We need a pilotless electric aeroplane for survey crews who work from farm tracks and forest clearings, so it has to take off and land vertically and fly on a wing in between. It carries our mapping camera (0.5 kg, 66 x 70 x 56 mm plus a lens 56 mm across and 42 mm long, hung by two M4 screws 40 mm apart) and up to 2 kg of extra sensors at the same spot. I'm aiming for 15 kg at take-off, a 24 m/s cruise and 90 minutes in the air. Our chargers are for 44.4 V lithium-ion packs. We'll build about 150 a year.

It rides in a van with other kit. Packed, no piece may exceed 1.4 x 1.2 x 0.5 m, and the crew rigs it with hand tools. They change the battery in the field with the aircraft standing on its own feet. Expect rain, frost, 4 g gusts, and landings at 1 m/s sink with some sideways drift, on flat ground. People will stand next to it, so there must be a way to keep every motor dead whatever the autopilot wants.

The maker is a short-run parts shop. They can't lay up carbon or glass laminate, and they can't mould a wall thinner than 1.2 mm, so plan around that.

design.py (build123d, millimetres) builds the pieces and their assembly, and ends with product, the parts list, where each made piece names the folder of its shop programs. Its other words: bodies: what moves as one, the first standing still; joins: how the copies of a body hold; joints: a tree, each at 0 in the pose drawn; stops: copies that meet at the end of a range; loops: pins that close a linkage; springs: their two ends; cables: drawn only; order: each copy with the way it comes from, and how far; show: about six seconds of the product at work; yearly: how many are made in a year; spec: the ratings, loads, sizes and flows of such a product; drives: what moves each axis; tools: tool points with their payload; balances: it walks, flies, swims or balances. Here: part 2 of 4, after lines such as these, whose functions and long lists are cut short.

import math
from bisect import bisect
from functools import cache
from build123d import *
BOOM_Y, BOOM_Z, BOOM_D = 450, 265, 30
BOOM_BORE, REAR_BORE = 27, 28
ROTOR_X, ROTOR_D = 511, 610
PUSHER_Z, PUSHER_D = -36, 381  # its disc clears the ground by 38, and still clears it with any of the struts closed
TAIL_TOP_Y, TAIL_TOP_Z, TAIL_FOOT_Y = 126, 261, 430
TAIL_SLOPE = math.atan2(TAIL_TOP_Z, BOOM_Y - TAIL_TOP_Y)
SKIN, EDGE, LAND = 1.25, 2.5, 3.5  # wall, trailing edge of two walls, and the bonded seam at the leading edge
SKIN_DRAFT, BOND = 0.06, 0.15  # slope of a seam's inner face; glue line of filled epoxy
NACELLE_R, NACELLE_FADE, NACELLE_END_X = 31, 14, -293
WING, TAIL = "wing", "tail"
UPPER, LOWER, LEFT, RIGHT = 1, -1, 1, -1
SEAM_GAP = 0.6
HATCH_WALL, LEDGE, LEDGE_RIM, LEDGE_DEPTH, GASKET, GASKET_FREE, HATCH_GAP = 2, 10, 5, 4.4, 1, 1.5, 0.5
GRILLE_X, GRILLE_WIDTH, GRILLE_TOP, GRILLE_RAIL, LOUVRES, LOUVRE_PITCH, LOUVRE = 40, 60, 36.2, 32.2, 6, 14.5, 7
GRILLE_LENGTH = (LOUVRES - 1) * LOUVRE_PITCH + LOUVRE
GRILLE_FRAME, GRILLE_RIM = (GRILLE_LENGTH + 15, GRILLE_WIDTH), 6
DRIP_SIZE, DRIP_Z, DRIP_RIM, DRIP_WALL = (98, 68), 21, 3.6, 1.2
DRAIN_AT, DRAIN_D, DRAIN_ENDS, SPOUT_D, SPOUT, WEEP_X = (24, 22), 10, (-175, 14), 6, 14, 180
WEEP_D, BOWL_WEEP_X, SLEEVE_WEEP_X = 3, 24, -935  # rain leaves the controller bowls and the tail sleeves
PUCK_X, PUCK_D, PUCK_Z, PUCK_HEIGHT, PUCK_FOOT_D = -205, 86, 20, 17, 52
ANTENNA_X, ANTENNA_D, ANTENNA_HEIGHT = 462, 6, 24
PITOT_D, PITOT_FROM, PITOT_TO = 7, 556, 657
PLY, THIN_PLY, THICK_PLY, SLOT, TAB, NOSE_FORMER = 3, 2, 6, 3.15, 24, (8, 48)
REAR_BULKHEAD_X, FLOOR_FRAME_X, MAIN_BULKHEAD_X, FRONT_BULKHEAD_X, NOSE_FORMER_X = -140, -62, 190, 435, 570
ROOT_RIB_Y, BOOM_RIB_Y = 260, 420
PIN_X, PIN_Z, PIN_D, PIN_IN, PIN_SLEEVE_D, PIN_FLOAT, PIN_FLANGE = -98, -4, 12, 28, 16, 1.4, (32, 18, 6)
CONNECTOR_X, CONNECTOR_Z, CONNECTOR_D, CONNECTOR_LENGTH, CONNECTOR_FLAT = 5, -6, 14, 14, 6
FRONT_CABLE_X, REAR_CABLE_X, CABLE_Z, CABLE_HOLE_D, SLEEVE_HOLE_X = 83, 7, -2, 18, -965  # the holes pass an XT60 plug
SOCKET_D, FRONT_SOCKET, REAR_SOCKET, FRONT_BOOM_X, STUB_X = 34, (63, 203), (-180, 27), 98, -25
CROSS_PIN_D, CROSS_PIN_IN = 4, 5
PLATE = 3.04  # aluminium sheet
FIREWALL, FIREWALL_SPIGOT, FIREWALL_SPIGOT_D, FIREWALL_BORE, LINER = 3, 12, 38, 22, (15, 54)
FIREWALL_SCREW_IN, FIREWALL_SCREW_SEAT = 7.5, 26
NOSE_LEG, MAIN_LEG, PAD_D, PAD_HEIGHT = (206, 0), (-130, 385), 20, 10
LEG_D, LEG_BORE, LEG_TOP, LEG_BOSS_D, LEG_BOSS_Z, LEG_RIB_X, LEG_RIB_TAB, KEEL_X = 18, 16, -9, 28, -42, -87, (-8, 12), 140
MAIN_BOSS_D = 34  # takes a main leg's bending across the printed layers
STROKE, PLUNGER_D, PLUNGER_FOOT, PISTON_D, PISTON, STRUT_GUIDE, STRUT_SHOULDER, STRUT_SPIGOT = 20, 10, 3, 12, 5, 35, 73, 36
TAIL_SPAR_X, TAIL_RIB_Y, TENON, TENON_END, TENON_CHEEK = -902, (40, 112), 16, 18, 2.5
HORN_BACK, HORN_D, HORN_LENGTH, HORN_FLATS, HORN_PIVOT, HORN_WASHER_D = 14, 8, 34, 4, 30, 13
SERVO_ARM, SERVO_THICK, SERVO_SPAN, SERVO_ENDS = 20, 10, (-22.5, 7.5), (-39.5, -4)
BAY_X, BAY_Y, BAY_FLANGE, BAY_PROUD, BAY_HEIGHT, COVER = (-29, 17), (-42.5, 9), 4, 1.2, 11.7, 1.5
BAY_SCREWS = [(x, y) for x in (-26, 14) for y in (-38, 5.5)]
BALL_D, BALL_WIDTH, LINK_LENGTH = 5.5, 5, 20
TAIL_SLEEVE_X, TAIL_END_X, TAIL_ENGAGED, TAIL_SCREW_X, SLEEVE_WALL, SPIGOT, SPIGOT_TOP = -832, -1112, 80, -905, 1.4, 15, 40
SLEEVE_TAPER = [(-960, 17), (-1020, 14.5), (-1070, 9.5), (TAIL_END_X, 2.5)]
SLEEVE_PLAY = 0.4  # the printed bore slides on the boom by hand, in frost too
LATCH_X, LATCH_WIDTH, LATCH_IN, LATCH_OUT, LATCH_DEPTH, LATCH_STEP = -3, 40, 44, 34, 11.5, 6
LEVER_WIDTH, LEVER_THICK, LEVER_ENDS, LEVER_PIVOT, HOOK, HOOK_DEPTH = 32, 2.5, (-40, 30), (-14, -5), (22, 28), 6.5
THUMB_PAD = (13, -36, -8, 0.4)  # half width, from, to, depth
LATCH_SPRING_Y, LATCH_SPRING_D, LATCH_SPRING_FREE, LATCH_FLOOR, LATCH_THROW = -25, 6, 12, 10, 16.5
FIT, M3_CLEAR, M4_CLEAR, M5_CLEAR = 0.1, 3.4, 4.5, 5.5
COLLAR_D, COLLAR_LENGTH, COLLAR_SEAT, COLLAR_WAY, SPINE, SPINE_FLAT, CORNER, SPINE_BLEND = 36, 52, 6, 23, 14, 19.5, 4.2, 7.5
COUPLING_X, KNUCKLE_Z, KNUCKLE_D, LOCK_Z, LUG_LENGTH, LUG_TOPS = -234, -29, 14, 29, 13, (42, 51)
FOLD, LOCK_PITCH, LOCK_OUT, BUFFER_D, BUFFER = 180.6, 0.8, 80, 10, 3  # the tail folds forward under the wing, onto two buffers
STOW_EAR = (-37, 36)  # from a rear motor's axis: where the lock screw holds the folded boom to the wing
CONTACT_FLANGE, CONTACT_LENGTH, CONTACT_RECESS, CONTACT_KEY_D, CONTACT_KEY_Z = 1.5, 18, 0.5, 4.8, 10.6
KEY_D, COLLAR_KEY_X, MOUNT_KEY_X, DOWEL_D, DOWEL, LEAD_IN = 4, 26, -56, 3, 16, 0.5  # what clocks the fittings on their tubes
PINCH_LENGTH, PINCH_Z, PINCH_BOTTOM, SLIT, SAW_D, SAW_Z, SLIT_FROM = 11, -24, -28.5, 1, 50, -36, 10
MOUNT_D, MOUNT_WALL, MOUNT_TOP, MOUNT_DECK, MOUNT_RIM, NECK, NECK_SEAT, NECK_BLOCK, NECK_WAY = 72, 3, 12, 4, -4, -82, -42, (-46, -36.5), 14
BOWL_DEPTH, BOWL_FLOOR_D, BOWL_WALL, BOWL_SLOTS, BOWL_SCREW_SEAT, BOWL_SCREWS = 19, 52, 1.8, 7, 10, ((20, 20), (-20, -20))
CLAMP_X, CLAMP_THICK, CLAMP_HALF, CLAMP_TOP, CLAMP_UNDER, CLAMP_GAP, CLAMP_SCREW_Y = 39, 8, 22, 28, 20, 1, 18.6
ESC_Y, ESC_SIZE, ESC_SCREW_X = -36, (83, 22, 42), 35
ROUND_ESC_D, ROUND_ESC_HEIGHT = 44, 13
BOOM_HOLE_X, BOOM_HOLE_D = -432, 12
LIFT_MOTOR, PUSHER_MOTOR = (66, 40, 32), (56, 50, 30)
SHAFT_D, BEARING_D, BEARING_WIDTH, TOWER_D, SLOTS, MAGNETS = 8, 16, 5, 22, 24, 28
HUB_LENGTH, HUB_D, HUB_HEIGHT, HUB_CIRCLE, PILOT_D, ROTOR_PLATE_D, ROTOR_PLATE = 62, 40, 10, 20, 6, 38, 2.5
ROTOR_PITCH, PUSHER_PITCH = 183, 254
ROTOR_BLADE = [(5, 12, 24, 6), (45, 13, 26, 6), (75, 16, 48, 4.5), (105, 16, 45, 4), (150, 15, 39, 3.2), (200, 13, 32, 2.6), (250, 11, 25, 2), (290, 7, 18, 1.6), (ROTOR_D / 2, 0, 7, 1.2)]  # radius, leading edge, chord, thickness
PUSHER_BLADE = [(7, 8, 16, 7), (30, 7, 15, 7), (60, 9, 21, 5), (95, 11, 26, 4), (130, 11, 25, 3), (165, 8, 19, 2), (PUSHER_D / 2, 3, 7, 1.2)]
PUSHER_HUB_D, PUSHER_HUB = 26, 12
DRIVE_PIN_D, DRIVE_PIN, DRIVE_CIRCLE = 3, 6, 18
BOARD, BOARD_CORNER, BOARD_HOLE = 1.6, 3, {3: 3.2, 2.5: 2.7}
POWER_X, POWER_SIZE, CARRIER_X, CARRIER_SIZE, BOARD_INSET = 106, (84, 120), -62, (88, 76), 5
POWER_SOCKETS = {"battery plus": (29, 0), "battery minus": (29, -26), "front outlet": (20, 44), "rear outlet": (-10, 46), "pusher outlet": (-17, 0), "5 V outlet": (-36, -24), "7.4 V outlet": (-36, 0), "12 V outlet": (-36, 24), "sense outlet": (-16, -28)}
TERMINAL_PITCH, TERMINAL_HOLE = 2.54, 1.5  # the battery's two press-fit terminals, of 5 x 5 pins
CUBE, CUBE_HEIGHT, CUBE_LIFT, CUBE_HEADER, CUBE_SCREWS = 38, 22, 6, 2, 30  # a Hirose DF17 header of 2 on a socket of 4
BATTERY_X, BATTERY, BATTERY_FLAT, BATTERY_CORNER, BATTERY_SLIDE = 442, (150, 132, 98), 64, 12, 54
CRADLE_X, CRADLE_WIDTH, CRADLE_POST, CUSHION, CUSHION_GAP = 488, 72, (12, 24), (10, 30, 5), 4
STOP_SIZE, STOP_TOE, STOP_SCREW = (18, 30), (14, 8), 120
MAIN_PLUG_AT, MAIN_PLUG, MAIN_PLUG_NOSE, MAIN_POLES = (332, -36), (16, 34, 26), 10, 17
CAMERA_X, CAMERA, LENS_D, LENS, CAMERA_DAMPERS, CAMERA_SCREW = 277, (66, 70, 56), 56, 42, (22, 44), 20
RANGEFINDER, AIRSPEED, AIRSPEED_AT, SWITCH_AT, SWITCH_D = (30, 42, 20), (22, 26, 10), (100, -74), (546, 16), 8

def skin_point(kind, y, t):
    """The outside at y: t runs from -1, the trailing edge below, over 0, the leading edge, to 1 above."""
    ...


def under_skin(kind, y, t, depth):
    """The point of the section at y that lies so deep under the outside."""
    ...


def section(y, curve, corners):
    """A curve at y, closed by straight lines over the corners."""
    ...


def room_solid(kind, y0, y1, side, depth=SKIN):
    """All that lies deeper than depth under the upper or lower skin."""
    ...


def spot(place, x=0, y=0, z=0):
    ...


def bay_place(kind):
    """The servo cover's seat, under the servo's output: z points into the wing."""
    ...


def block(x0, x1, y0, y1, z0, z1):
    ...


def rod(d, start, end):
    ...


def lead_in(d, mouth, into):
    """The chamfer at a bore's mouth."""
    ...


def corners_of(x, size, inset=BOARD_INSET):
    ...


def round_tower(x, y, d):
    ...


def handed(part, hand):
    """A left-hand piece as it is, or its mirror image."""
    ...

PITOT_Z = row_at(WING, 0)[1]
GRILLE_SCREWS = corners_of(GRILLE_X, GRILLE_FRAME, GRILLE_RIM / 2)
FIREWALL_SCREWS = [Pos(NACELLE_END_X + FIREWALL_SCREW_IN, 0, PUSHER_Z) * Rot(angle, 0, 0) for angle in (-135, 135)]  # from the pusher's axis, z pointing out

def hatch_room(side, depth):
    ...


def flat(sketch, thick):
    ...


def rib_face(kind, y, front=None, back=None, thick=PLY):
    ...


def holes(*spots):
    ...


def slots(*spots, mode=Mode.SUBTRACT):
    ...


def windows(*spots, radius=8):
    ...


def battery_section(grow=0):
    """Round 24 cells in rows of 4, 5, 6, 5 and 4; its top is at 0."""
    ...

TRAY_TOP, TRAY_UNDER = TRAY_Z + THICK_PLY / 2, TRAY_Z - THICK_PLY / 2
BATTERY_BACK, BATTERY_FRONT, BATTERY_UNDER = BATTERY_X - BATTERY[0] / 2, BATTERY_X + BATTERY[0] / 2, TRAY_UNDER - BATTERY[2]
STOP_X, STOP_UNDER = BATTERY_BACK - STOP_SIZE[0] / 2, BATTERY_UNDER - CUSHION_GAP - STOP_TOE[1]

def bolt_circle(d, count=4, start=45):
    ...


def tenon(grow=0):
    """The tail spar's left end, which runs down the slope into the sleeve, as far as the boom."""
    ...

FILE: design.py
@cache
def make_tail_rib():
    with BuildSketch() as outline:
        add(rib_face(TAIL, TAIL_RIB_Y[0], front=TAIL_SPAR_X - PLY / 2))
    return flat(outline.sketch, PLY)


# ---- Printed fittings

BOOM_END_X = TAIL_SLEEVE_X - TAIL_ENGAGED


def make_tail_sleeve(hand):
    """Slides over the boom, fairs the tail's foot and reaches into it with a spigot; a solid rib takes the spar's tenon."""
    axis, bore = Axis((0, BOOM_Y, 0), (1, 0, 0)), (BOOM_D + SLEEVE_PLAY) / 2
    seat = BOOM_END_X - bore + CONNECTOR_D / 2
    outer, inner = ([(x, BOOM_Y + r - wall) for x, r in SLEEVE_TAPER[: None if not wall else -1]] for wall in (0, SLEEVE_WALL))
    rooms = lambda depth, y0, y1: room_solid(TAIL, y0, y1, UPPER, depth) & room_solid(TAIL, y0, y1, LOWER, depth)
    blunted = lambda y, t, by: (skin_point(TAIL, y, t)[0], skin_point(TAIL, y, t)[1] - by * min(max(4 * t, 0), 1))
    foot = Solid.make_loft([section(y, [blunted(y, k / 18, by) for k in range(-18, 19)], []) for y, by in ((TAIL_FOOT_Y, 0.6), (TAIL_FOOT_Y + 0.7, 0), (BOOM_Y + 14, 0))], ruled=True)
    spigot = rooms(SKIN + 0.18, TAIL_FOOT_Y - SPIGOT, TAIL_FOOT_Y + 2) & block(-990, -876, 0, 600, -100, SPIGOT_TOP)
    mitre = Plane((0, BOOM_Y, 0), z_dir=(0, -math.cos(TAIL_SLOPE), math.sin(TAIL_SLOPE)))
    rib = block(TAIL_SPAR_X - PLY / 2 - TENON_CHEEK, TAIL_SPAR_X + PLY / 2 + TENON_CHEEK, 0, 600, -100, 100)
    with BuildPart() as sleeve:
        with BuildSketch() as pod:
            with BuildLine():
                Polyline(outer[-1], (TAIL_END_X, BOOM_Y), (TAIL_SLEEVE_X, BOOM_Y), (TAIL_SLEEVE_X, outer[0][1]), outer[0])
                Spline(*outer, tangents=((-1, 0), (-1, -0.22)))
            make_face()
        revolve(axis=axis)
        add(foot.split(mitre))
        add(spigot)
        hollow = rooms(SLEEVE_WALL + 0.2, TAIL_FOOT_Y + 1.8, BOOM_Y + 12).split(mitre.offset(SLEEVE_WALL)) & block(-1050, -856, 0, 600, -100, 100)
        add(hollow - rib - rod(2 * SLEEVE_TAPER[0][1], (TAIL_SLEEVE_X, BOOM_Y, 0), (seat - 4, BOOM_Y, 0)), mode=Mode.SUBTRACT)
        ring = lambda y, dy: Wire.make_polygon([(x, y + dy, z) for x, z in (under_skin(TAIL, y, side * t / 10, SKIN + 2.4) for side in (UPPER, LOWER) for t in range(3, 9)[::side])])
        end = TAIL_FOOT_Y - SPIGOT + 1.2
        passage = Solid.make_loft([ring(end, -2), ring(end, 0), ring(TAIL_FOOT_Y, 0), ring(TAIL_FOOT_Y, 2.5)], ruled=True)  # it leaves both faces square
        add((passage & block(-987, -879, 0, 600, -100, SPIGOT_TOP - 2.2)) - rib, mode=Mode.SUBTRACT)
        extrude(Plane.YZ.offset(TAIL_SPAR_X) * tenon(FIT), PLY / 2 + FIT, both=True, mode=Mode.SUBTRACT)
        with BuildSketch() as room:
            throat = BOOM_Y + CONNECTOR_D / 2 + 0.12
            Polygon((TAIL_SLEEVE_X, BOOM_Y), (TAIL_SLEEVE_X, BOOM_Y + bore + 0.5), (TAIL_SLEEVE_X - 1, BOOM_Y + bore), (BOOM_END_X, BOOM_Y + bore), (seat, throat), (seat - 4, throat), (seat - 4, inner[0][1]), *inner, (inner[-1][0] - 12, BOOM_Y), align=None)
        revolve(axis=axis, mode=Mode.SUBTRACT)
        add(rod(7, (SLEEVE_HOLE_X, BOOM_Y, 0), (SLEEVE_HOLE_X, BOOM_Y - 55 * math.cos(TAIL_SLOPE), 55 * math.sin(TAIL_SLOPE))), mode=Mode.SUBTRACT)  # the servo's lead
        add(rod(M4_CLEAR, (TAIL_SCREW_X, BOOM_Y, 0), (TAIL_SCREW_X, BOOM_Y, -30)), mode=Mode.SUBTRACT)
        add(rod(WEEP_D, (SLEEVE_WEEP_X, BOOM_Y, 0), (SLEEVE_WEEP_X, BOOM_Y, -BOOM_D)), mode=Mode.SUBTRACT)  # weep hole at the tail's lowest point
    return handed(sleeve.part, hand)


def make_servo_frame(kind, hand):
    """Bonded inside the lower skin; its pocket takes the servo's torque, and the cover, to which the servo is taped, closes it."""
    y = bay_place(kind).position.Y
    room = room_solid(kind, y - 70, y + 50, LOWER, SKIN + 0.2).moved(bay_place(kind).inverse())
    with BuildPart() as frame:
        add(block(BAY_X[0] - BAY_FLANGE, BAY_X[1] + BAY_FLANGE, BAY_Y[0] - BAY_FLANGE, BAY_Y[1] + BAY_FLANGE, -2, BAY_HEIGHT) & room)
        add(block(*BAY_X, *BAY_Y, 0, BAY_HEIGHT))
        add(block(SERVO_SPAN[0] - 0.15, SERVO_SPAN[1] + 0.15, SERVO_ENDS[0] - 0.15, SERVO_ENDS[1] + 0.15, 0, SERVO_THICK), mode=Mode.SUBTRACT)
        add(block(-10.5, 10.5, SERVO_ENDS[1] + 0.15, 5, 0, BAY_HEIGHT), mode=Mode.SUBTRACT)
        add(block(-12, -3, BAY_Y[0] - BAY_FLANGE, SERVO_ENDS[0] + 4, SERVO_THICK / 2, BAY_HEIGHT), mode=Mode.SUBTRACT)  # the lead's way
        add([rod(1.7, (x, y, 0), (x, y, 8)) for x, y in BAY_SCREWS], mode=Mode.SUBTRACT)
    return handed(frame.part, hand)


@cache
def make_servo_cover():
    with BuildSketch() as outline:
        with Locations((sum(BAY_X) / 2, sum(BAY_Y) / 2)):
            RectangleRounded(BAY_X[1] - BAY_X[0] + 10, BAY_Y[1] - BAY_Y[0] + 6, 4)
        holes(*((x, y, 2.4) for x, y in BAY_SCREWS))
        windows((0, 0.5, 23, 5), radius=1)
    return flat(outline.sketch, COVER)


def make_grille():
    """Round-ended louvres in a screwed frame; they lean aft, so that the airstream draws the cooling air out."""
    rise = GRILLE_TOP - GRILLE_RAIL
    with BuildPart() as grille:
        with BuildSketch(Plane.XZ.offset(-GRILLE_WIDTH / 2)):
            with Locations((GRILLE_X - LOUVRE / 2, GRILLE_RAIL)):
                with GridLocations(LOUVRE_PITCH, 0, LOUVRES, 1):
                    Polygon((0, -9), (LOUVRE, -9), (LOUVRE, 0), (LOUVRE / 2, rise), (-1.5, rise), (-1.5, rise - 1.5), (0, 1), align=None)
        extrude(amount=GRILLE_WIDTH)
        with BuildSketch(Plane.YZ.offset(GRILLE_X)):
            with Locations((0, GRILLE_TOP)):
                RectangleRounded(GRILLE_WIDTH - 1, 40, 9, align=(Align.CENTER, Align.MAX))
        extrude(amount=GRILLE_LENGTH, both=True, mode=Mode.INTERSECT)
        with BuildSketch(Plane.XY.offset(GRILLE_RAIL)):
            with Locations((GRILLE_X, 0)):
                RectangleRounded(*GRILLE_FRAME, GRILLE_RIM / 2)
                Rectangle((LOUVRES - 1) * LOUVRE_PITCH, GRILLE_WIDTH - 2 * GRILLE_RIM, mode=Mode.SUBTRACT)
            holes(*((x, y, 2.6) for x, y in GRILLE_SCREWS))
        extrude(amount=-9)
        add(hatch_room(UPPER, -0.05), mode=Mode.SUBTRACT)
    return grille.part


def make_drip_tray():
    """Hangs under the grille on its screws: the air passes over its rim, the rain leaves by its spout and the drain tube"""
    with BuildPart() as tray:
        for inset, mode in ((0, Mode.ADD), (DRIP_WALL, Mode.SUBTRACT)):
            with BuildSketch(Plane((GRILLE_X, 0, DRIP_Z + inset))):
                RectangleRounded(DRIP_SIZE[0] - 2 * inset, DRIP_SIZE[1] - 2 * inset, 5 - inset)
            extrude(amount=DRIP_RIM, mode=mode)
        add([rod(6, (x, y, DRIP_Z), (x, y, GRILLE_RAIL)) & hatch_room(UPPER, HATCH_WALL + 0.05) for x, y in GRILLE_SCREWS])
        add([rod(1.7, (x, y, DRIP_Z + DRIP_WALL), (x, y, GRILLE_RAIL)) for x, y in GRILLE_SCREWS], mode=Mode.SUBTRACT)
        add(round_tower(*DRAIN_AT, SPOUT_D + FIT), mode=Mode.SUBTRACT)
    return tray.part


def within_skins(x0, x1, y0, y1, level):
    """A block between the centre section's skins, a glue line clear of both: its parts over and under that level."""
    return [block(x0, x1, y0, y1, *sorted((level, level + side * 100))) & room_solid(WING, y0 - 40, y1 + 40, side, SKIN + BOND) for side in (UPPER, LOWER)]


def make_nose_former():
    """Holds the pitot."""
    thick, width = NOSE_FORMER
    with BuildPart() as former:
        add(within_skins(NOSE_FORMER_X - thick / 2, NOSE_FORMER_X + thick / 2, -width / 2, width / 2, PITOT_Z))
        add(rod(PITOT_D + 0.2, (PITOT_FROM, 0, PITOT_Z), (PITOT_TO, 0, PITOT_Z)), mode=Mode.SUBTRACT)
    return former.part


def make_cone_liner():
    """Bonded in the tail cone over its whole outside; the firewall's spigot slides into it"""
    x0, x1, bore = NACELLE_END_X, NACELLE_END_X + LINER[0], FIREWALL_SPIGOT_D + 2 * FIT
    with BuildPart() as liner:
        add(within_skins(x0, x1, -LINER[1] / 2, LINER[1] / 2, PUSHER_Z))
        add([rod(bore, (x0, 0, PUSHER_Z), (x1, 0, PUSHER_Z)), lead_in(bore, (x0, 0, PUSHER_Z), (1, 0, 0))], mode=Mode.SUBTRACT)
        for screw in FIREWALL_SCREWS:
            add([rod(M3_CLEAR, spot(screw), spot(screw, z=50)), rod(6.2, spot(screw, z=FIREWALL_SCREW_SEAT), spot(screw, z=50))], mode=Mode.SUBTRACT)
    return liner.part


def make_battery_cradle():
    """The battery's nose slides up its ramp onto its bed, and against the cushions on its two posts"""
    post, half = BATTERY_FRONT + CUSHION_GAP, CRADLE_WIDTH / 2
    with BuildPart() as cradle:
        add(within_skins(CRADLE_X, post + CRADLE_POST[0], -half, half, PITOT_Z))
        with BuildSketch(Plane.XZ):
            Polygon((CRADLE_X, BATTERY_UNDER - 4), (CRADLE_X + 10, BATTERY_UNDER), (post, BATTERY_UNDER), (post, 0), (CRADLE_X, 0), align=None)
        extrude(amount=half, both=True, mode=Mode.SUBTRACT)
        add(block(post, post + CRADLE_POST[0], CRADLE_POST[1] - half, half - CRADLE_POST[1], BATTERY_UNDER, 0), mode=Mode.SUBTRACT)
    return cradle.part


def make_battery_stop():
    """Goes up behind the battery on one thumb screw: its ramp pushes the battery home, and its toe lifts it to the tray"""
    back, toe, top = BATTERY_BACK - STOP_SIZE[0], BATTERY_BACK + STOP_TOE[0], STOP_UNDER + STOP_TOE[1]
    with BuildPart() as stop:
        with BuildSketch(Plane.XZ):
            Polygon((back, STOP_UNDER), (toe, STOP_UNDER), (toe, top), (BATTERY_BACK, top), (BATTERY_BACK, TRAY_UNDER - 10), (BATTERY_BACK - 3, TRAY_UNDER), (back, TRAY_UNDER), align=None)
        extrude(amount=STOP_SIZE[1] / 2, both=True)
        add(round_tower(STOP_X, 0, M5_CLEAR + 0.3), mode=Mode.SUBTRACT)
    return stop.part


@cache
def make_pin_sleeve():
    """Its slot sets the wing's incidence, and leaves the distance from the joiner free; z = 0 bears on the seam rib"""
    with BuildPart() as sleeve:
        with BuildSketch():
            RectangleRounded(*PIN_FLANGE[:2], 4)
        extrude(amount=-PIN_FLANGE[2])
        with BuildSketch():
            SlotCenterToCenter(PIN_FLOAT, PIN_SLEEVE_D)
        extrude(amount=PLY)
        with BuildSketch():
            SlotCenterToCenter(PIN_FLOAT, PIN_D + 3 * FIT)
        extrude(amount=PIN_FLANGE[2], both=True, mode=Mode.SUBTRACT)
        chamfer(sleeve.faces().sort_by(Axis.Z)[-1].inner_wires()[0].edges(), LEAD_IN)
    return sleeve.part


def make_puck_foot():
    with BuildPart() as foot:
        with Locations((PUCK_X, 0, PUCK_Z)):
            Cylinder(PUCK_FOOT_D / 2, 40, align=(Align.CENTER, Align.CENTER, Align.MAX))
            with Locations((0, 0, -2)):
                Cylinder(PUCK_FOOT_D / 2 - 3, 40, align=(Align.CENTER, Align.CENTER, Align.MAX), mode=Mode.SUBTRACT)
            Hole(5)
        add(hatch_room(UPPER, -0.05), mode=Mode.SUBTRACT)
    return foot.part


PAD_TOP = PAD_HEIGHT - BOOM_Z


def make_front_pad_seat():
    """Holds the nose strut against the main bulkhead"""
    x, shoulder = NOSE_LEG[0], PAD_TOP + STRUT_SHOULDER
    with BuildPart() as seat:
        add(block(MAIN_BULKHEAD_X + PLY / 2, x + LEG_BOSS_D / 2, -LEG_BOSS_D / 2, LEG_BOSS_D / 2, PAD_TOP, shoulder + STRUT_SPIGOT))
        fillet(seat.edges().filter_by(Axis.Z).group_by(Axis.X)[-1], 10)
        add(hatch_room(LOWER, SKIN + BOND), mode=Mode.INTERSECT)
        add([round_tower(*NOSE_LEG, LEG_BORE + 2 * FIT), rod(LEG_D + 0.6, (*NOSE_LEG, PAD_TOP), (*NOSE_LEG, shoulder))], mode=Mode.SUBTRACT)
    return seat.part


def make_rear_pad_seat(hand):
    """A main leg's socket, bonded to both skins, the boom rib and the leg rib"""
    (x, y), front, outer = MAIN_LEG, LEG_RIB_X - PLY / 2, BOOM_RIB_Y - PLY / 2
    with BuildPart() as seat:
        add(within_skins(x - LEG_D, front, y - LEG_D, outer, LEG_TOP - 4))
        add(rod(MAIN_BOSS_D, (x, y, LEG_BOSS_Z), (x, y, LEG_TOP - 5)))
        add([rod(LEG_D + 2 * FIT, (x, y, LEG_BOSS_Z), (x, y, LEG_TOP)), lead_in(LEG_D + 2 * FIT, (x, y, LEG_BOSS_Z), (0, 0, 1))], mode=Mode.SUBTRACT)
        add(block(x + LEG_D, front - 5, y - LEG_D + 5, outer - 5, -40, 40), mode=Mode.SUBTRACT)
    return handed(seat.part, hand)


@cache
def make_controller_bowl():
    """Closes the front mount from below; z = 0 is its rim."""
    radius, floor = MOUNT_D / 2, BOWL_FLOOR_D / 2
    with BuildPart() as bowl:
        for wall, mode in ((0, Mode.ADD), (BOWL_WALL, Mode.SUBTRACT)):
            with BuildSketch(Plane.XZ):
                Polygon((0, 0), (0, wall - BOWL_DEPTH), (floor - wall / 2, wall - BOWL_DEPTH), (radius - 2 - wall, wall / 4 - BOWL_DEPTH + 8), (radius - wall, -8), (radius - wall, 0), align=None)
            revolve(axis=Axis.Z, mode=mode)
        for x, y in BOWL_SCREWS:
            add([rod(9, (x, y, -BOWL_DEPTH), (x, y, 0)), rod(9, (1.07 * x, 1.07 * y, -8), (1.07 * x, 1.07 * y, 0))])
            add(rod(6.4, (x, y, 0), (x, y, MOUNT_TOP - MOUNT_DECK - MOUNT_RIM)))
            add([rod(M3_CLEAR, (x, y, -BOWL_DEPTH), (x, y, 20)), rod(6.2, (x, y, -BOWL_DEPTH), (x, y, -BOWL_SCREW_SEAT))], mode=Mode.SUBTRACT)
        with Locations((0, 0, -6.5)):
            with GridLocations(4.4, 0, BOWL_SLOTS, 1):
                Box(2, 2 * MOUNT_D, 9, mode=Mode.SUBTRACT)
        add(block(-radius - 1, -radius + 5, -NECK_WAY / 2, NECK_WAY / 2, -4, 1), mode=Mode.SUBTRACT)  # leads from the boom
        add(block(radius - 5, radius + 1, -7, 7, -6, 1), mode=Mode.SUBTRACT)  # leads to the motor
        with Locations((BOWL_WEEP_X, 0, -BOWL_DEPTH), (-BOWL_WEEP_X, 0, -BOWL_DEPTH)):
            Cylinder(WEEP_D / 2, 2 * BOWL_WALL, align=ON_FLOOR, mode=Mode.SUBTRACT)  # weep holes beside the controller
    return bowl.part


# ---- Couplings, mounts and latches: aluminium

ON_FLOOR = (Align.CENTER, Align.CENTER, Align.MIN)
UNDER_FLOOR = (Align.CENTER, Align.CENTER, Align.MAX)


def spined_ring(low, high):
    """A collar's section: a ring with a spine from low to high."""
    with BuildSketch() as ring:
        Circle(COLLAR_D / 2)
        slots((0, (low + high) / 2, SPINE, high - low), mode=Mode.ADD)
        fillet([v for v in ring.vertices() if abs(math.hypot(v.X, v.Y) - COLLAR_D / 2) < 0.01 and abs(abs(v.X) - SPINE / 2) < 0.01], SPINE_BLEND)
    return ring.sketch


def pinch(mouth, way):
    """Saws a collar open from its mouth, and drills its lug: clear on the -y side, tapped M3 on the other."""
    with BuildSketch(Plane.XZ) as slit:
        with Locations((mouth + way * (SLIT_FROM - 20), SAW_Z)):
            SlotCenterToCenter(40, SAW_D)
    screw = mouth + way * PINCH_LENGTH / 2
    return [Solid.extrude(slit.sketch.face().moved(Pos(0, -SLIT / 2, 0)), (0, SLIT, 0)), rod(M3_CLEAR, (screw, -SPINE, PINCH_Z), (screw, 0, PINCH_Z)), rod(3, (screw, 0, PINCH_Z), (screw, SPINE, PINCH_Z))]


def boom_bore(mouth, seat):
    """A boom's bore from its mouth to its seat, with a lead-in."""
    way = math.copysign(1, seat - mouth)
    return [rod(BOOM_D + FIT, (mouth, 0, 0), (seat, 0, 0)), lead_in(BOOM_D + FIT, (mouth, 0, 0), (way, 0, 0))]


def collar_side(rear):
    """A collar from the side: locking lug above, knuckle and pinch lug below."""
    top, lug, radius = LUG_TOPS[rear], COLLAR_LENGTH - PINCH_LENGTH, KNUCKLE_D / 2
    heel, brow = radius * math.sqrt(0.5), math.radians(30)
    under = [(lug, -SPINE_FLAT), (lug, PINCH_BOTTOM), (COLLAR_LENGTH, PINCH_BOTTOM)] if rear else [(COLLAR_LENGTH, -SPINE_FLAT)]
    crown = [(0, top)] if rear else [(LUG_LENGTH - 4, top), (0, top - 6)]
    neck = [(0, KNUCKLE_Z + radius), (-radius * math.tan(brow / 2), KNUCKLE_Z + radius), (-radius * math.sin(brow), KNUCKLE_Z + radius * math.cos(brow))]
    with BuildSketch() as side:
        Polygon(*neck, (heel, KNUCKLE_Z - heel), (2 * heel - KNUCKLE_Z - SPINE_FLAT, -SPINE_FLAT), *under, (COLLAR_LENGTH, SPINE_FLAT), (LUG_LENGTH, SPINE_FLAT), (LUG_LENGTH, top), *crown, align=None)
        fillet([v for v in side.vertices() if abs(abs(v.Y) - SPINE_FLAT) < 0.01 and v.X < COLLAR_LENGTH - 1], CORNER)
        with Locations((0, KNUCKLE_Z)):
            Circle(radius)
    return side.sketch


def collar_section(rear):
    return spined_ring(KNUCKLE_Z - KNUCKLE_D / 2 - 1, LUG_TOPS[rear] + 1)


@cache
def make_collar(rear):
    """Half of a folding coupling: x runs from the joint to the mouth. The front half is bonded, the rear one pinches its boom; a key screw clocks each."""
    with BuildPart() as collar:
        extrude(Plane.YZ.offset(-KNUCKLE_D) * collar_section(rear), COLLAR_LENGTH + KNUCKLE_D)
        extrude(Plane.XZ * collar_side(rear), COLLAR_D, both=True, mode=Mode.INTERSECT)
        add(rod(KNUCKLE_D + 1, (0, -SPINE, KNUCKLE_Z), (0, FIT, KNUCKLE_Z)), mode=Mode.SUBTRACT)
        add(rod(4.1, (0, 0, KNUCKLE_Z), (0, SPINE, KNUCKLE_Z)), mode=Mode.SUBTRACT)
        add(boom_bore(COLLAR_LENGTH, COLLAR_SEAT), mode=Mode.SUBTRACT)
        add(rod(COLLAR_WAY, (0, 0, 0), (COLLAR_SEAT, 0, 0)), mode=Mode.SUBTRACT)
        add(rod(CONTACT_KEY_D, (0, 0, CONTACT_KEY_Z), (COLLAR_SEAT, 0, CONTACT_KEY_Z)), mode=Mode.SUBTRACT)
        add(rod(KEY_D, (COLLAR_KEY_X, 0, 0), (COLLAR_KEY_X, 0, SPINE_FLAT)), mode=Mode.SUBTRACT)
        add(rod(M5_CLEAR if rear else 5, (0, 0, LOCK_Z), (LUG_LENGTH, 0, LOCK_Z)), mode=Mode.SUBTRACT)
        if rear:
            add(pinch(COLLAR_LENGTH, -1), mode=Mode.SUBTRACT)
    return collar.part


def neck_section():
    """The front mount's neck: a ring with the pinch lug's spine below, and a flat-topped rib above."""
    touch = COLLAR_D / 2 * math.sqrt(0.5)
    with BuildSketch() as ring:
        add(spined_ring(PINCH_BOTTOM, 0))
        Polygon((touch, touch), (2 * touch - SPINE_FLAT, SPINE_FLAT), (SPINE_FLAT - 2 * touch, SPINE_FLAT), (-touch, touch), align=None)
    return ring.sketch


def mount_plan():
    """The front mount's head from above: a circle, with tangents to its neck."""
    rise = math.atan2(SPINE_FLAT, NECK_BLOCK[0]) - math.acos(MOUNT_D / 2 / math.hypot(SPINE_FLAT, NECK_BLOCK[0]))
    x, y = MOUNT_D / 2 * math.cos(rise), MOUNT_D / 2 * math.sin(rise)
    with BuildSketch() as plan:
        Circle(MOUNT_D / 2)
        Polygon((x, y), (NECK_BLOCK[0], SPINE_FLAT), (NECK_BLOCK[0], -SPINE_FLAT), (x, -y), align=None)
    return plan.sketch


@cache
def make_front_mount():
    """Caps the front boom; z runs up the motor's axis."""
    lug = NECK + PINCH_LENGTH
    with BuildPart() as mount:
        extrude(mount_plan(), SPINE_FLAT, both=True)
        add([block(NECK_BLOCK[1], 50, -50, 50, MOUNT_TOP, 30), block(NECK_BLOCK[1], 50, -50, 50, -30, MOUNT_RIM)], mode=Mode.SUBTRACT)
        extrude(Plane.YZ.offset(NECK) * neck_section(), NECK_BLOCK[0] - NECK)
        with BuildSketch(Plane.XZ) as keel:
            Polygon((lug, -SPINE_FLAT), (lug, -40), (NECK_BLOCK[0] + 2, -40), (NECK_BLOCK[0] + 2, -SPINE_FLAT), align=None)
            fillet(keel.vertices().sort_by_distance((lug, -SPINE_FLAT, 0))[0], CORNER)
        extrude(amount=SPINE, both=True, mode=Mode.SUBTRACT)
        add(rod(MOUNT_D - 2 * MOUNT_WALL, (0, 0, MOUNT_RIM), (0, 0, MOUNT_TOP - MOUNT_DECK)), mode=Mode.SUBTRACT)
        add(boom_bore(NECK, NECK_SEAT), mode=Mode.SUBTRACT)
        add(rod(NECK_WAY, (NECK_SEAT, 0, 0), (-20, 0, 0)), mode=Mode.SUBTRACT)
        add(pinch(NECK, 1), mode=Mode.SUBTRACT)
        add(rod(KEY_D, (MOUNT_KEY_X, 0, 0), (MOUNT_KEY_X, 0, SPINE_FLAT)), mode=Mode.SUBTRACT)
        with Locations(*((x, y, MOUNT_TOP) for x, y in bolt_circle(LIFT_MOTOR[2], start=0))):
            Hole(M4_CLEAR / 2, MOUNT_DECK)
        with Locations(*((x, y, MOUNT_TOP) for x, y in BOWL_SCREWS)):
            Hole(1.5, MOUNT_DECK)
        with Locations((0, 0, MOUNT_TOP)):
            Hole(NECK_WAY / 2, MOUNT_DECK)
    return mount.part


@cache
def make_clamp_half(height):
    """The saddle, which is the higher half, has a dowel that reaches into the boom."""
    with BuildPart() as half:
        add(block(-CLAMP_THICK / 2, CLAMP_THICK / 2, -CLAMP_HALF, CLAMP_HALF, CLAMP_GAP / 2, height))
        add(rod(BOOM_D, (-CLAMP_THICK, 0, 0), (CLAMP_THICK, 0, 0)), mode=Mode.SUBTRACT)
        with Locations((0, CLAMP_SCREW_Y, height), (0, -CLAMP_SCREW_Y, height)):
            Hole(M3_CLEAR / 2)
        if height == CLAMP_TOP:
            Hole(DOWEL_D / 2)
    return half.part


CLAMP_SCREWS = [(x, y) for x in (CLAMP_X, -CLAMP_X) for y in (CLAMP_SCREW_Y, -CLAMP_SCREW_Y)]
MOUNT_PLATE = (2 * CLAMP_X + CLAMP_THICK + 2, 2 * CLAMP_HALF + 4)


@cache
def make_motor_plate():
    """Carries a rear motor on its clamps, and its controller on two ears."""
    with BuildSketch() as outline:
        RectangleRounded(*MOUNT_PLATE, 4)
        with Locations((ESC_SCREW_X, ESC_Y + 10), (-ESC_SCREW_X, ESC_Y + 10)):
            SlotCenterToCenter(20, 11, rotation=90)
        holes(*((x, y, M3_CLEAR) for x, y in [*CLAMP_SCREWS, (ESC_SCREW_X, ESC_Y), (-ESC_SCREW_X, ESC_Y)]), *((x, y, M4_CLEAR) for x, y in bolt_circle(LIFT_MOTOR[2], start=0)), (0, 0, NECK_WAY))
    return flat(outline.sketch, PLATE)


@cache
def make_nut_plate():
    with BuildSketch() as outline:
        RectangleRounded(*MOUNT_PLATE, 4)
        with Locations((STOW_EAR[0], STOW_EAR[1] - 8)):
            SlotCenterToCenter(16, 13, rotation=90)
        holes(*((x, y, 3) for x, y in CLAMP_SCREWS), (*STOW_EAR, M5_CLEAR + 1))
        windows((0, 0, 2 * CLAMP_X - 14, 2 * CLAMP_HALF - 10))
    return flat(outline.sketch, PLATE)


def make_firewall():
    """Carries the pusher, and comes out of the tail cone with it after two screws; z runs forward from the motor's seat."""
    with BuildPart() as firewall:
        Cylinder(PUSHER_MOTOR[0] / 2, FIREWALL, align=ON_FLOOR)
        Cylinder(FIREWALL_SPIGOT_D / 2, FIREWALL + FIREWALL_SPIGOT, align=ON_FLOOR)
        chamfer(firewall.edges().group_by(Axis.Z)[-1], LEAD_IN)
        Hole(FIREWALL_BORE / 2)
        with Locations(*bolt_circle(PUSHER_MOTOR[2], start=0)):
            Hole(M4_CLEAR / 2)
        level = FIREWALL + FIREWALL_SCREW_IN
        add([rod(3, (0, 0, level), (x, y, level)) for x, y in bolt_circle(FIREWALL_SPIGOT_D + 2)[2:]], mode=Mode.SUBTRACT)
    return firewall.part


PLUG_LENGTH = 2 * (TAIL_SCREW_X - BOOM_END_X)

@cache
def make_boom_plug():
    """Bonded in the rear boom's end: takes the tail's screw and its connector."""
    with BuildPart() as plug:
        Cylinder((REAR_BORE - FIT) / 2, PLUG_LENGTH, align=ON_FLOOR)
        chamfer(plug.edges().filter_by(GeomType.CIRCLE), 0.5)
        Hole(CONNECTOR_D / 2)
        add(rod(4, (0, 0, PLUG_LENGTH / 2), (BOOM_D, 0, PLUG_LENGTH / 2)), mode=Mode.SUBTRACT)
    return plug.part


@cache
def make_rotor_plate():
    with BuildPart() as plate:
        Cylinder(ROTOR_PLATE_D / 2, ROTOR_PLATE, align=ON_FLOOR)
        chamfer(plate.edges().group_by(Axis.Z)[-1], 1)
        Hole(PILOT_D / 2)
        with Locations(*bolt_circle(HUB_CIRCLE)):
            Hole(M3_CLEAR / 2)
    return plate.part


HORN_SHOULDER, HORN_THREAD = HORN_PIVOT - 6, 9


@cache
def make_horn():
    """Hangs from a control surface's upper skin, and is bonded in the lower one."""
    with BuildPart() as horn:
        Cylinder(HORN_D / 2, HORN_LENGTH, align=UNDER_FLOOR)
        chamfer(horn.edges().filter_by(GeomType.CIRCLE), 0.4)
        Hole(1.5, HORN_THREAD)
        add([block(-9, 9, y, y + 5, -HORN_LENGTH, -HORN_SHOULDER) for y in (HORN_FLATS / 2, -HORN_FLATS / 2 - 5)], mode=Mode.SUBTRACT)
        add(rod(2.5, (0, -5, -HORN_PIVOT), (0, 5, -HORN_PIVOT)), mode=Mode.SUBTRACT)
    return horn.part


WASHER_HEIGHT, WASHER_RIM, WASHER_FACE_D = 1.6, 0.6, 7


@cache
def make_horn_washer():
    with BuildPart() as washer:
        with BuildSketch(Plane.XZ):
            Polygon((M3_CLEAR / 2, 0), (HORN_WASHER_D / 2, 0), (HORN_WASHER_D / 2, WASHER_RIM), (WASHER_FACE_D / 2, WASHER_HEIGHT), (M3_CLEAR / 2, WASHER_HEIGHT), align=None)
        revolve(axis=Axis.Z)
    return washer.part


LATCH_ROOM, LATCH_CORNER, PIVOT_D, PIVOT_BLOCK, HOOK_WIDTH, SPRING_SEAT = LEVER_WIDTH / 2 + 0.3, 2.5, 3, 7, 24, 0.7


def pocket(half, y0, y1, depth, radius=LATCH_CORNER):
    with BuildSketch(Plane.XY.offset(-depth)) as floor:
        with Locations((0, (y0 + y1) / 2)):
            RectangleRounded(2 * half, y1 - y0, radius)
    return Solid.extrude(floor.sketch.face(), (0, 0, depth + 1))


@cache
def make_latch_case():
    """Lies in the seam rib's notch and bears on its inner face; z = 0 is flush with the skin."""
    with BuildPart() as case:
        add(block(-LATCH_WIDTH / 2, LATCH_WIDTH / 2, -LATCH_IN, 0, -LATCH_DEPTH, 0))
        add(block(-30, 30, -PLY, 0, -LATCH_DEPTH, -LATCH_STEP), mode=Mode.SUBTRACT)
        add(pocket(LATCH_ROOM, LEVER_ENDS[0] - 1, 10, LEVER_THICK), mode=Mode.SUBTRACT)
        add(pocket(LATCH_ROOM, LEVER_ENDS[0] - 1, -2 * PLY, LATCH_FLOOR), mode=Mode.SUBTRACT)
        with Locations((0, LATCH_SPRING_Y, -LATCH_FLOOR)):
            Hole(LATCH_SPRING_D / 2 + 0.25, SPRING_SEAT)
        add(rod(PIVOT_D, (-30, *LEVER_PIVOT), (30, *LEVER_PIVOT)), mode=Mode.SUBTRACT)
    return case.part


@cache
def make_latch_lever():
    """Pressed at its inner end, it lifts its hook out of the catch; the hook's ramp lets the wing snap home."""
    half, block_half = LEVER_WIDTH / 2, PIVOT_BLOCK / 2
    with BuildPart() as lever:
        with BuildSketch():
            with Locations((0, sum(LEVER_ENDS) / 2)):
                RectangleRounded(LEVER_WIDTH, LEVER_ENDS[1] - LEVER_ENDS[0], LATCH_CORNER)
        extrude(amount=-LEVER_THICK)
        add(block(-half, half, LEVER_PIVOT[0] - block_half, LEVER_PIVOT[0] + block_half, LEVER_PIVOT[1] - block_half, -LEVER_THICK))
        with BuildSketch(Plane.YZ):
            Polygon((HOOK[0], -LEVER_THICK), (HOOK[0], -HOOK_DEPTH), (HOOK[1] - HOOK_DEPTH + LEVER_THICK, -HOOK_DEPTH), (HOOK[1], -LEVER_THICK), align=None)
        extrude(amount=HOOK_WIDTH / 2, both=True)
        add(rod(LATCH_SPRING_D + 0.5, (0, LATCH_SPRING_Y, -LEVER_THICK), (0, LATCH_SPRING_Y, SPRING_SEAT - LEVER_THICK)), mode=Mode.SUBTRACT)
        add(pocket(*THUMB_PAD), mode=Mode.SUBTRACT)
        add(rod(PIVOT_D + FIT, (-30, *LEVER_PIVOT), (30, *LEVER_PIVOT)), mode=Mode.SUBTRACT)
    return lever.part


@cache
def make_latch_catch():
    with BuildPart() as catch:
        add(block(-LATCH_WIDTH / 2, LATCH_WIDTH / 2, SEAM_GAP, LATCH_OUT, -LATCH_FLOOR, 0))
        add(block(-30, 30, 0, SEAM_GAP + PLY, -LATCH_DEPTH, -LATCH_STEP), mode=Mode.SUBTRACT)
        add(pocket(LATCH_ROOM, -10, LEVER_ENDS[1] + 1, LEVER_THICK + 0.2), mode=Mode.SUBTRACT)
        add(pocket(LATCH_ROOM, HOOK[0] - FIT, LEVER_ENDS[1] + 1, HOOK_DEPTH + 1), mode=Mode.SUBTRACT)
    return catch.part


LATCH_WIRE, LATCH_SPRING_FITTED = 0.6, LATCH_FLOOR - LEVER_THICK + 2 * SPRING_SEAT


@cache
def make_latch_spring():
    return make_tube(LATCH_SPRING_D, LATCH_SPRING_D - 2 * LATCH_WIRE, LATCH_SPRING_FITTED)


# ---- Boards, bare


def make_board(size, more_holes=()):
    with BuildPart() as board:
        with BuildSketch():
            RectangleRounded(*size, BOARD_CORNER)
            holes(*((x, y, BOARD_HOLE[3]) for x, y in corners_of(0, size)), *more_holes)
        extrude(amount=BOARD)
    return board.part


CUBE_POSTS = corners_of(0, (CUBE_SCREWS, CUBE_SCREWS), 0)
TERMINAL_PINS = [(i * TERMINAL_PITCH, j * TERMINAL_PITCH) for i in (0, 1, -1, 2, -2) for j in (0, 1, -1, 2, -2)]


def make_power_board():
    terminals = POWER_SOCKETS["battery plus"], POWER_SOCKETS["battery minus"]
    return make_board(POWER_SIZE, [(x + u, y + v, TERMINAL_HOLE) for x, y in terminals for u, v in TERMINAL_PINS])


def make_carrier_board():
    return make_board(CARRIER_SIZE, [(x, y, BOARD_HOLE[2.5]) for x, y in CUBE_POSTS])


# ---- Bought: tubes, drives and equipment


@cache
def make_tube(d, bore, length):
    with BuildPart() as tube:
        Cylinder(d / 2, length, align=ON_FLOOR)
        Hole(bore / 2)
    return tube.part


@cache
def tube(name):
    """A carbon tube along z, with a lead-in at both ends: in the bore of those that take another piece, else outside."""
    d, bore, length = TUBES[name]
    with BuildPart() as piece:
        add(make_tube(d, bore, length))
        chamfer(piece.edges().filter_by(GeomType.CIRCLE).group_by(SortBy.RADIUS)[0 if name in OUTER_TUBES else -1], min(LEAD_IN, (d - bore) / 6))
    return piece.part


def cross_hole(d, z):
    return rod(d, (0, -SOCKET_D, z), (0, SOCKET_D, z))


def wall_hole(d, z, side):
    """Through the upper or the lower wall of a boom, whose x points down."""
    return rod(d, (0, 0, z), (-side * BOOM_D, 0, z))


@cache
def make_socket(name, ends, cable_x, pin_x):
    """Along z from its rear end, with cross holes for the cables and the cross pin"""
    with BuildPart() as socket:
        add(tube(name))
        add([cross_hole(CABLE_HOLE_D + 2, cable_x - ends[0]), cross_hole(CROSS_PIN_D + FIT, pin_x - ends[0])], mode=Mode.SUBTRACT)
    return socket.part


@cache
def make_notched_boom(name, start, pin_x, key_x):
    """Along z from its rear end. Its notches seat on the socket's cross pin, which sets its depth and clocks it"""
    pin = pin_x - start
    way = math.copysign(1, pin_x - key_x)
    with BuildPart() as boom:
        add(tube(name))
        with BuildSketch(Plane.XZ):
            with Locations((0, pin + way * (CROSS_PIN_IN + FIT / 2))):
                SlotCenterToCenter(2 * CROSS_PIN_IN, CROSS_PIN_D + FIT, rotation=90)
        extrude(amount=BOOM_D, both=True, mode=Mode.SUBTRACT)
        add(wall_hole(KEY_D + FIT, key_x - start, UPPER), mode=Mode.SUBTRACT)
    return boom.part


@cache
def make_grommet():
    """As it lies in the rear boom's wall; its axis is x."""
    wall = lambda outer, inner: make_tube(outer, inner, BOOM_D).moved(Pos(0, 0, -BOOM_D / 2))
    with BuildPart() as grommet:
        add(rod(BOOM_HOLE_D + 3, (0, 0, 0), (BOOM_D, 0, 0)) & wall(BOOM_D + 2, REAR_BORE - 2))
        add(wall(BOOM_D, REAR_BORE) - rod(BOOM_HOLE_D, (0, 0, 0), (BOOM_D, 0, 0)), mode=Mode.SUBTRACT)
        add(rod(BOOM_HOLE_D - 2, (0, 0, 0), (BOOM_D, 0, 0)), mode=Mode.SUBTRACT)
    return grommet.part


@cache
def make_buffer():
    with BuildPart() as buffer:
        Cylinder(BUFFER_D / 2, BUFFER, align=UNDER_FLOOR)
    return buffer.part


TUBE_SEAT = COLLAR_SEAT + CONTACT_FLANGE
REAR_BOOM_X = COUPLING_X - TUBE_SEAT


@cache
def make_rear_boom():
    """Along z from the coupling; its x points down."""
    with BuildPart() as boom:
        add(tube("Rear boom"))
        add(wall_hole(BOOM_HOLE_D, REAR_BOOM_X - BOOM_HOLE_X, LOWER), mode=Mode.SUBTRACT)
        add([wall_hole(M4_CLEAR, REAR_BOOM_X - TAIL_SCREW_X, LOWER), wall_hole(KEY_D + FIT, COLLAR_KEY_X - TUBE_SEAT, UPPER)], mode=Mode.SUBTRACT)
        add([wall_hole(DOWEL_D + FIT, REAR_BOOM_X + ROTOR_X + x, UPPER) for x in (CLAMP_X, -CLAMP_X)], mode=Mode.SUBTRACT)
    return boom.part


@cache
def make_fold_contact(pins):
    """Half of the connector in a coupling: it parts as the boom folds, so that no wire crosses the hinge. The tube's end traps its flange"""
    with BuildPart() as half:
        add(rod(COLLAR_WAY - FIT, (CONTACT_RECESS, 0, 0), (CONTACT_LENGTH, 0, 0)))
        add(rod(CONTACT_KEY_D - 2 * FIT, (CONTACT_RECESS, 0, CONTACT_KEY_Z), (COLLAR_SEAT, 0, CONTACT_KEY_Z)))
        add(rod(BOOM_D - 0.4, (COLLAR_SEAT, 0, 0), (TUBE_SEAT, 0, 0)))
        if pins:
            with BuildSketch(Plane.YZ):
                with Locations((5, -3), (-5, -3)):
                    Circle(3)
                with Locations((0, 5)):
                    with GridLocations(3, 0, 5, 1):
                        Circle(0.75)
            extrude(amount=CONTACT_RECESS, both=True)
    return half.part


MOTOR_FOOT, MOTOR_CAP, MAGNET, RING_WALL, AIR_GAP, BEARING_Z = 7.5, 11, 1.8, 1.4, 0.4, 3.5


@cache
def make_motor_base(motor):
    """The fixed foot with its bearing tower; z = 0 is its seat."""
    d, height, circle = motor
    top = height - MOTOR_CAP + 1
    with BuildPart() as base:
        Cylinder(d / 2, MOTOR_FOOT, align=ON_FLOOR)
        chamfer(base.edges().group_by(Axis.Z)[0], 1.5)
        with BuildSketch():
            with PolarLocations((d + circle + 6) / 4, 8, 22.5):
                SlotOverall((d - circle) / 3.2, (d - circle - 14) / 3, rotation=90)
        extrude(amount=MOTOR_FOOT, mode=Mode.SUBTRACT)
        with Locations((0, 0, MOTOR_FOOT)):
            with PolarLocations(d / 2, 12, 15):
                Box(3, 4, 4, align=UNDER_FLOOR, mode=Mode.SUBTRACT)
        Cylinder(TOWER_D / 2, top, align=ON_FLOOR)
        Hole(BEARING_D / 2 - 1.5)
        add([rod(BEARING_D, (0, 0, 0), (0, 0, BEARING_Z + BEARING_WIDTH)), rod(BEARING_D, (0, 0, top - BEARING_WIDTH), (0, 0, top))], mode=Mode.SUBTRACT)
        add([rod(4, (x, y, 0), (x, y, MOTOR_FOOT - 0.5)) for x, y in bolt_circle(circle, start=0)], mode=Mode.SUBTRACT)
    return base.part


@cache
def make_motor_stator(motor):
    """Laminated teeth, each with its coil."""
    d, height, _ = motor
    radius, low, high = d / 2 - RING_WALL - MAGNET - AIR_GAP, MOTOR_FOOT + 3.5, height - MOTOR_CAP - 2
    pitch = 2 * math.pi * radius / SLOTS
    with BuildPart() as stator:
        with BuildSketch(Plane.XY.offset(low)):
            Circle(radius)
            with PolarLocations(radius, SLOTS, 180 / SLOTS):
                Rectangle(radius * 0.8, pitch * 0.2, mode=Mode.SUBTRACT)
            Circle(TOWER_D / 2, mode=Mode.SUBTRACT)
        extrude(amount=high - low)
        with Locations((0, 0, (low + high) / 2)):
            with PolarLocations(radius * 0.78, SLOTS):
                Box(radius * 0.3, pitch * 0.44, high - low + 4.6)
    return stator.part


@cache
def make_motor_ring(motor):
    """The turning steel ring, lined with magnets."""
    d, height, _ = motor
    low, high = MOTOR_FOOT + 0.8, height - MOTOR_CAP
    with BuildPart() as ring:
        with BuildSketch(Plane.XY.offset(low)):
            Circle(d / 2)
            Circle(d / 2 - RING_WALL - MAGNET, mode=Mode.SUBTRACT)
            with PolarLocations(d / 2 - RING_WALL - MAGNET, MAGNETS):
                Rectangle(2 * MAGNET, 1.4, mode=Mode.SUBTRACT)
        extrude(amount=high - low)
    return ring.part


@cache
def make_motor_cap(motor, stud):
    """The spoked cap with its shaft: tapped for a rotor's hub, or with a stud and two drive pins for the pusher."""
    d, height, _ = motor
    low, shaft = height - MOTOR_CAP, SHAFT_D / 2 - 0.02
    with BuildPart() as cap:
        with BuildSketch(Plane.XZ):
            Polygon((0, 2), (shaft + 1, 2), (shaft + 1, BEARING_Z - 0.05), (shaft, BEARING_Z - 0.05), (shaft, low + 1.05), (shaft + 1, low + 1.05), (shaft + 1, low + 2.5), (15, low + 2.5), (17, low + 6), (d / 2 - 2.5, low + 3), (d / 2 - 2.5, low), (d / 2, low), (d / 2, low + 4.5), (d / 2 - 2, low + 6), (15, height - 2), (15, height), (0, height), align=None)
        revolve(axis=Axis.Z)
        with BuildSketch(Plane.XY.offset(low + 1)):
            with PolarLocations(d / 4 + 7, 6):
                SlotOverall(d / 4, d / 2 - 24, rotation=90)
        extrude(amount=MOTOR_CAP, mode=Mode.SUBTRACT)
        add(rod(SHAFT_D if stud else PILOT_D - FIT, (0, 0, height), (0, 0, height + (stud or HUB_HEIGHT + 2))))
        if stud:
            with Locations(*((x, y, height) for x, y in bolt_circle(DRIVE_CIRCLE, 2, 0))):
                Cylinder(DRIVE_PIN_D / 2, DRIVE_PIN, align=ON_FLOOR)
        else:
            with Locations(*((x, y, height) for x, y in bolt_circle(HUB_CIRCLE))):
                Hole(1.5, 7)
    return cap.part


@cache
def make_motor_bearing():
    return make_tube(BEARING_D, SHAFT_D, BEARING_WIDTH)


def blade(rows, pitch, hub_height, sense):
    """A twisted blade along x that lifts toward z when it turns in that sense."""
    sections, root, flare = [], rows[0][0], rows[2][0]
    for k in range(21):
        radius = root + (rows[-1][0] - root) * k / 20
        a, b = next((a, b) for a, b in zip(rows, rows[1:]) if radius <= b[0] + 0.01)
        _, lead, chord, thick = (p + (q - p) * (radius - a[0]) / (b[0] - a[0]) for p, q in zip(a, b))
        angle = math.atan(pitch / (2 * math.pi * radius)) * math.sin(min(1, (radius - root) / (flare - root)) * math.pi / 2) ** 2
        nose, points = hub_height / 2 + math.sin(angle) * min(lead, 9), []
        for j in range(-6, 7):
            s = 1 - math.cos(j * math.pi / 12)
            high = math.copysign(1.3 * thick * math.sqrt(s) * (1 - s) + 0.25 * s, j) + 0.4 * angle * chord * s * (1 - s) / 2
            points.append((radius, sense * (lead - chord * s * math.cos(angle) - high * math.sin(angle)), nose - chord * s * math.sin(angle) + high * math.cos(angle)))
        sections.append(Wire([*(Edge.make_spline(half, parameters=list(range(7))) for half in (points[:7], points[6:])), Edge.make_line(points[-1], points[0])]))
    return Solid.make_loft(sections)


@cache
def make_lift_rotor(sense):
    one = blade(ROTOR_BLADE, ROTOR_PITCH, HUB_HEIGHT, sense)
    with BuildPart() as rotor:
        with BuildSketch():
            Ellipse(HUB_LENGTH / 2, HUB_D / 2)
        extrude(amount=HUB_HEIGHT)
        add([one, one.rotate(Axis.Z, 180)])
        Hole(PILOT_D / 2)
        with Locations(*bolt_circle(HUB_CIRCLE)):
            Hole(M3_CLEAR / 2)
    return rotor.part


def make_pusher_propeller():
    one = blade(PUSHER_BLADE, PUSHER_PITCH, PUSHER_HUB, 1)
    with BuildPart() as propeller:
        Cylinder(PUSHER_HUB_D / 2, PUSHER_HUB, align=ON_FLOOR)
        add([one, one.rotate(Axis.Z, 180)])
        Hole(SHAFT_D / 2 + 0.05)
        with Locations(*bolt_circle(DRIVE_CIRCLE, 2, 0)):
            Hole((DRIVE_PIN_D + FIT) / 2)
    return propeller.part


def make_case(size, radius=2):
    """A small module in its case, standing on z = 0."""
    with BuildPart() as case:
        Box(*size, align=ON_FLOOR)
        fillet(case.edges().filter_by(Axis.Z), radius)
        chamfer(case.edges().group_by(Axis.Z)[-1], min(radius / 3, 1.5))
    return case.part


def make_finned(size, pitch):
    with BuildPart() as case:
        add(make_case(size))
        with Locations((0, 0, size[2])):
            with GridLocations(0, pitch, 1, int(size[1] / pitch) - 1):
                Box(size[0], pitch / 2, 6, mode=Mode.SUBTRACT)
    return case.part


@cache
def make_rear_controller():
    """Hangs by its top face, z = 0."""
    with BuildPart() as controller:
        Box(*ESC_SIZE, align=UNDER_FLOOR)
        chamfer(controller.edges().filter_by(Axis.X), 1.5)
        with GridLocations(7, ESC_SIZE[1], 9, 2):
            Box(1.2, 1.6, ESC_SIZE[2], align=UNDER_FLOOR, mode=Mode.SUBTRACT)
        with GridLocations(2 * ESC_SCREW_X, 0, 2, 1):
            Hole(1.5, 7)
    return controller.part


@cache
def make_front_controller():
    with BuildPart() as controller:
        Cylinder(ROUND_ESC_D / 2, ROUND_ESC_HEIGHT, align=ON_FLOOR)
        with Locations((0, 0, ROUND_ESC_HEIGHT)):
            with GridLocations(4.4, 0, 7, 1):
                Box(2, ROUND_ESC_D, 8, mode=Mode.SUBTRACT)
    return controller.part


@cache
def make_servo_case():
    """z is the output's axis, from the middle of the arm."""
    with BuildPart() as case:
        add(block(*SERVO_SPAN, -SERVO_THICK / 2, SERVO_THICK / 2, *SERVO_ENDS))
        chamfer(case.edges().filter_by(Axis.Z), 0.8)
        with Locations((0, 0, SERVO_ENDS[1])):
            Hole(3.03, 5)
    return case.part


ARM_FACES = (-1, HORN_FLATS / 2)


@cache
def make_servo_output():
    """The 6 mm, 25 tooth spline with its arm along x."""
    with BuildPart() as output:
        with BuildSketch(Plane.XY.offset(ARM_FACES[0])):
            Circle(4.4)
            with Locations((SERVO_ARM / 2, 0)):
                SlotCenterToCenter(SERVO_ARM, 6)
            holes((SERVO_ARM, 0, 2.5))
        extrude(amount=ARM_FACES[1] - ARM_FACES[0])
        add(rod(6, (0, 0, SERVO_ENDS[1] - 4.9), (0, 0, ARM_FACES[0])))
    return output.part


@cache
def make_link_ball():
    with BuildPart() as ball:
        Sphere(BALL_D / 2)
        Box(BALL_D, BALL_D, 4, mode=Mode.INTERSECT)
        Cylinder(2, BALL_WIDTH)
        Hole(1.3)
    return ball.part


@cache
def make_link_socket():
    with BuildPart() as socket:
        Cylinder(4.4, 3)
        add(rod(2.8, (3, 0, 0), (7, 0, 0)))
        add(rod(4.6, (7, 0, 0), (LINK_LENGTH, 0, 0)))
        add(rod(3, (9, 0, 0), (LINK_LENGTH, 0, 0)), mode=Mode.SUBTRACT)
        Sphere(BALL_D / 2 + 0.04, mode=Mode.SUBTRACT)
    return socket.part


@cache
def make_connector(pins):
    """z runs from its face to its back; the plug's insert floats in its shell, so that its pins find the socket as the tail slides on."""
    with BuildPart() as connector:
        Cylinder(CONNECTOR_D / 2 - 0.03, CONNECTOR_LENGTH, align=ON_FLOOR)
        with PolarLocations(3, 4):
            if pins:
                Cylinder(0.6, 4.5, align=UNDER_FLOOR)
            else:
                Hole(0.8, 5)
    return connector.part


@cache
def make_seam_connector(pins):
    """z runs from its face into the rib; its flange sets its depth, its flat clocks it, and its insert floats in its shell."""
    with BuildPart() as connector:
        Cylinder(CONNECTOR_D / 2, CONNECTOR_LENGTH, align=ON_FLOOR)
        add(block(CONNECTOR_FLAT, CONNECTOR_D, -CONNECTOR_D, CONNECTOR_D, 0, PLY), mode=Mode.SUBTRACT)
        add(rod(CONNECTOR_D + 5, (0, 0, PLY), (0, 0, PLY + 1.5)))
        with PolarLocations(3, 4):
            if pins:
                Cylinder(0.6, 5, align=UNDER_FLOOR)
            else:
                Hole(0.8, 5)
    return connector.part


def make_autopilot():
    """Its 80-pin Hirose DF17 header points down between its four posts."""
    with BuildPart() as cube:
        with BuildSketch(Plane.XY.offset(CUBE_LIFT)) as outline:
            Rectangle(CUBE + 2, CUBE + 2)
            chamfer(outline.vertices(), 3)
        extrude(amount=CUBE_HEIGHT)
        with Locations((0, 0, CUBE_LIFT)):
            Box(23, 5, CUBE_HEADER, align=UNDER_FLOOR)
        with Locations(*CUBE_POSTS):
            Cylinder(2.4, CUBE_LIFT, align=ON_FLOOR)
            Cylinder(1.25, CUBE_LIFT, align=ON_FLOOR, mode=Mode.SUBTRACT)
    return cube.part


def make_battery():
    """Two layers of 24 cells, 21 x 70, lie along x ahead of their monitoring board; z = 0 is its top."""
    with BuildPart() as battery:
        extrude(Plane.YZ * battery_section(), BATTERY[0] / 2, both=True)
        chamfer(battery.faces().filter_by(Axis.X).edges(), 2)
    return battery.part


@cache
def make_cushion():
    """Foam at its free thickness: the battery squeezes it by a fifth."""
    with BuildPart() as cushion:
        Box(*CUSHION, align=ON_FLOOR)
    return cushion.part


def make_main_connector(plug):
    """Either half of the battery's connector; they meet at z = 0, and the plug's nose is a tight fit."""
    shroud = 3 - 0.04 * plug
    with BuildPart() as half:
        add(make_case(MAIN_PLUG, 4))
        with BuildSketch():
            RectangleRounded(MAIN_PLUG[0] - shroud, MAIN_PLUG[1] - shroud, 2.5)
        extrude(amount=-MAIN_PLUG_NOSE if plug else MAIN_PLUG_NOSE, mode=Mode.ADD if plug else Mode.SUBTRACT)
    return half.part


def make_camera():
    """Hangs by its back, z = 0, and looks down."""
    with BuildPart() as camera:
        Box(*CAMERA, align=UNDER_FLOOR)
        fillet(camera.edges().filter_by(Axis.Z), 6)
        with GridLocations(0, 2 * CAMERA_SCREW, 1, 2):
            Hole(2, 7)
        with Locations((0, 0, -CAMERA[2])):
            Cylinder(LENS_D / 2, LENS, align=UNDER_FLOOR)
        with Locations((0, 0, -CAMERA[2] - LENS)):
            Cone(LENS_D / 2 - 3, LENS_D / 2 - 9, 5, align=ON_FLOOR, mode=Mode.SUBTRACT)
    return camera.part


def make_rangefinder():
    with BuildPart() as finder:
        add(make_case(RANGEFINDER))
        with GridLocations(0, 11, 1, 2):
            Cylinder(4.5, 6, align=UNDER_FLOOR)
    return finder.part


def make_puck():
    with BuildPart() as puck:
        with BuildSketch(Plane.XZ):
            with BuildLine():
                Polyline((PUCK_D / 2, 7), (PUCK_D / 2, 5), (PUCK_FOOT_D / 2 + 4, 0), (0, 0), (0, PUCK_HEIGHT))
                Spline((0, PUCK_HEIGHT), (PUCK_D / 3, PUCK_HEIGHT - 3), (PUCK_D / 2, 7), tangents=((1, 0), (0.4, -1)))
            make_face()
        revolve(axis=Axis.Z)
    return puck.part


def make_antenna():
    with BuildPart() as antenna:
        Cone(ANTENNA_D / 2 + 0.5, ANTENNA_D / 2 - 0.5, ANTENNA_HEIGHT, align=ON_FLOOR)
        fillet(antenna.edges().group_by(Axis.Z)[-1], 2)
        Cylinder(2, 9, align=UNDER_FLOOR)
    return antenna.part


def make_pitot():
    with BuildPart() as pitot:
        Cylinder(PITOT_D / 2, PITOT_TO - PITOT_FROM - 14, align=ON_FLOOR)
        with Locations((0, 0, PITOT_TO - PITOT_FROM - 14)):
            Cone(PITOT_D / 2, 2, 14, align=ON_FLOOR)
        Hole(1)
    return pitot.part


def make_switch():
    """Its shoulder, z = 0, bears on the inside of the skin."""
    with BuildPart() as switch:
        Cylinder(5.5, 12, align=UNDER_FLOOR)
        Cylinder(SWITCH_D / 2, 6.5, align=ON_FLOOR)
        Cylinder(2.5, 9, align=ON_FLOOR)
    return switch.part
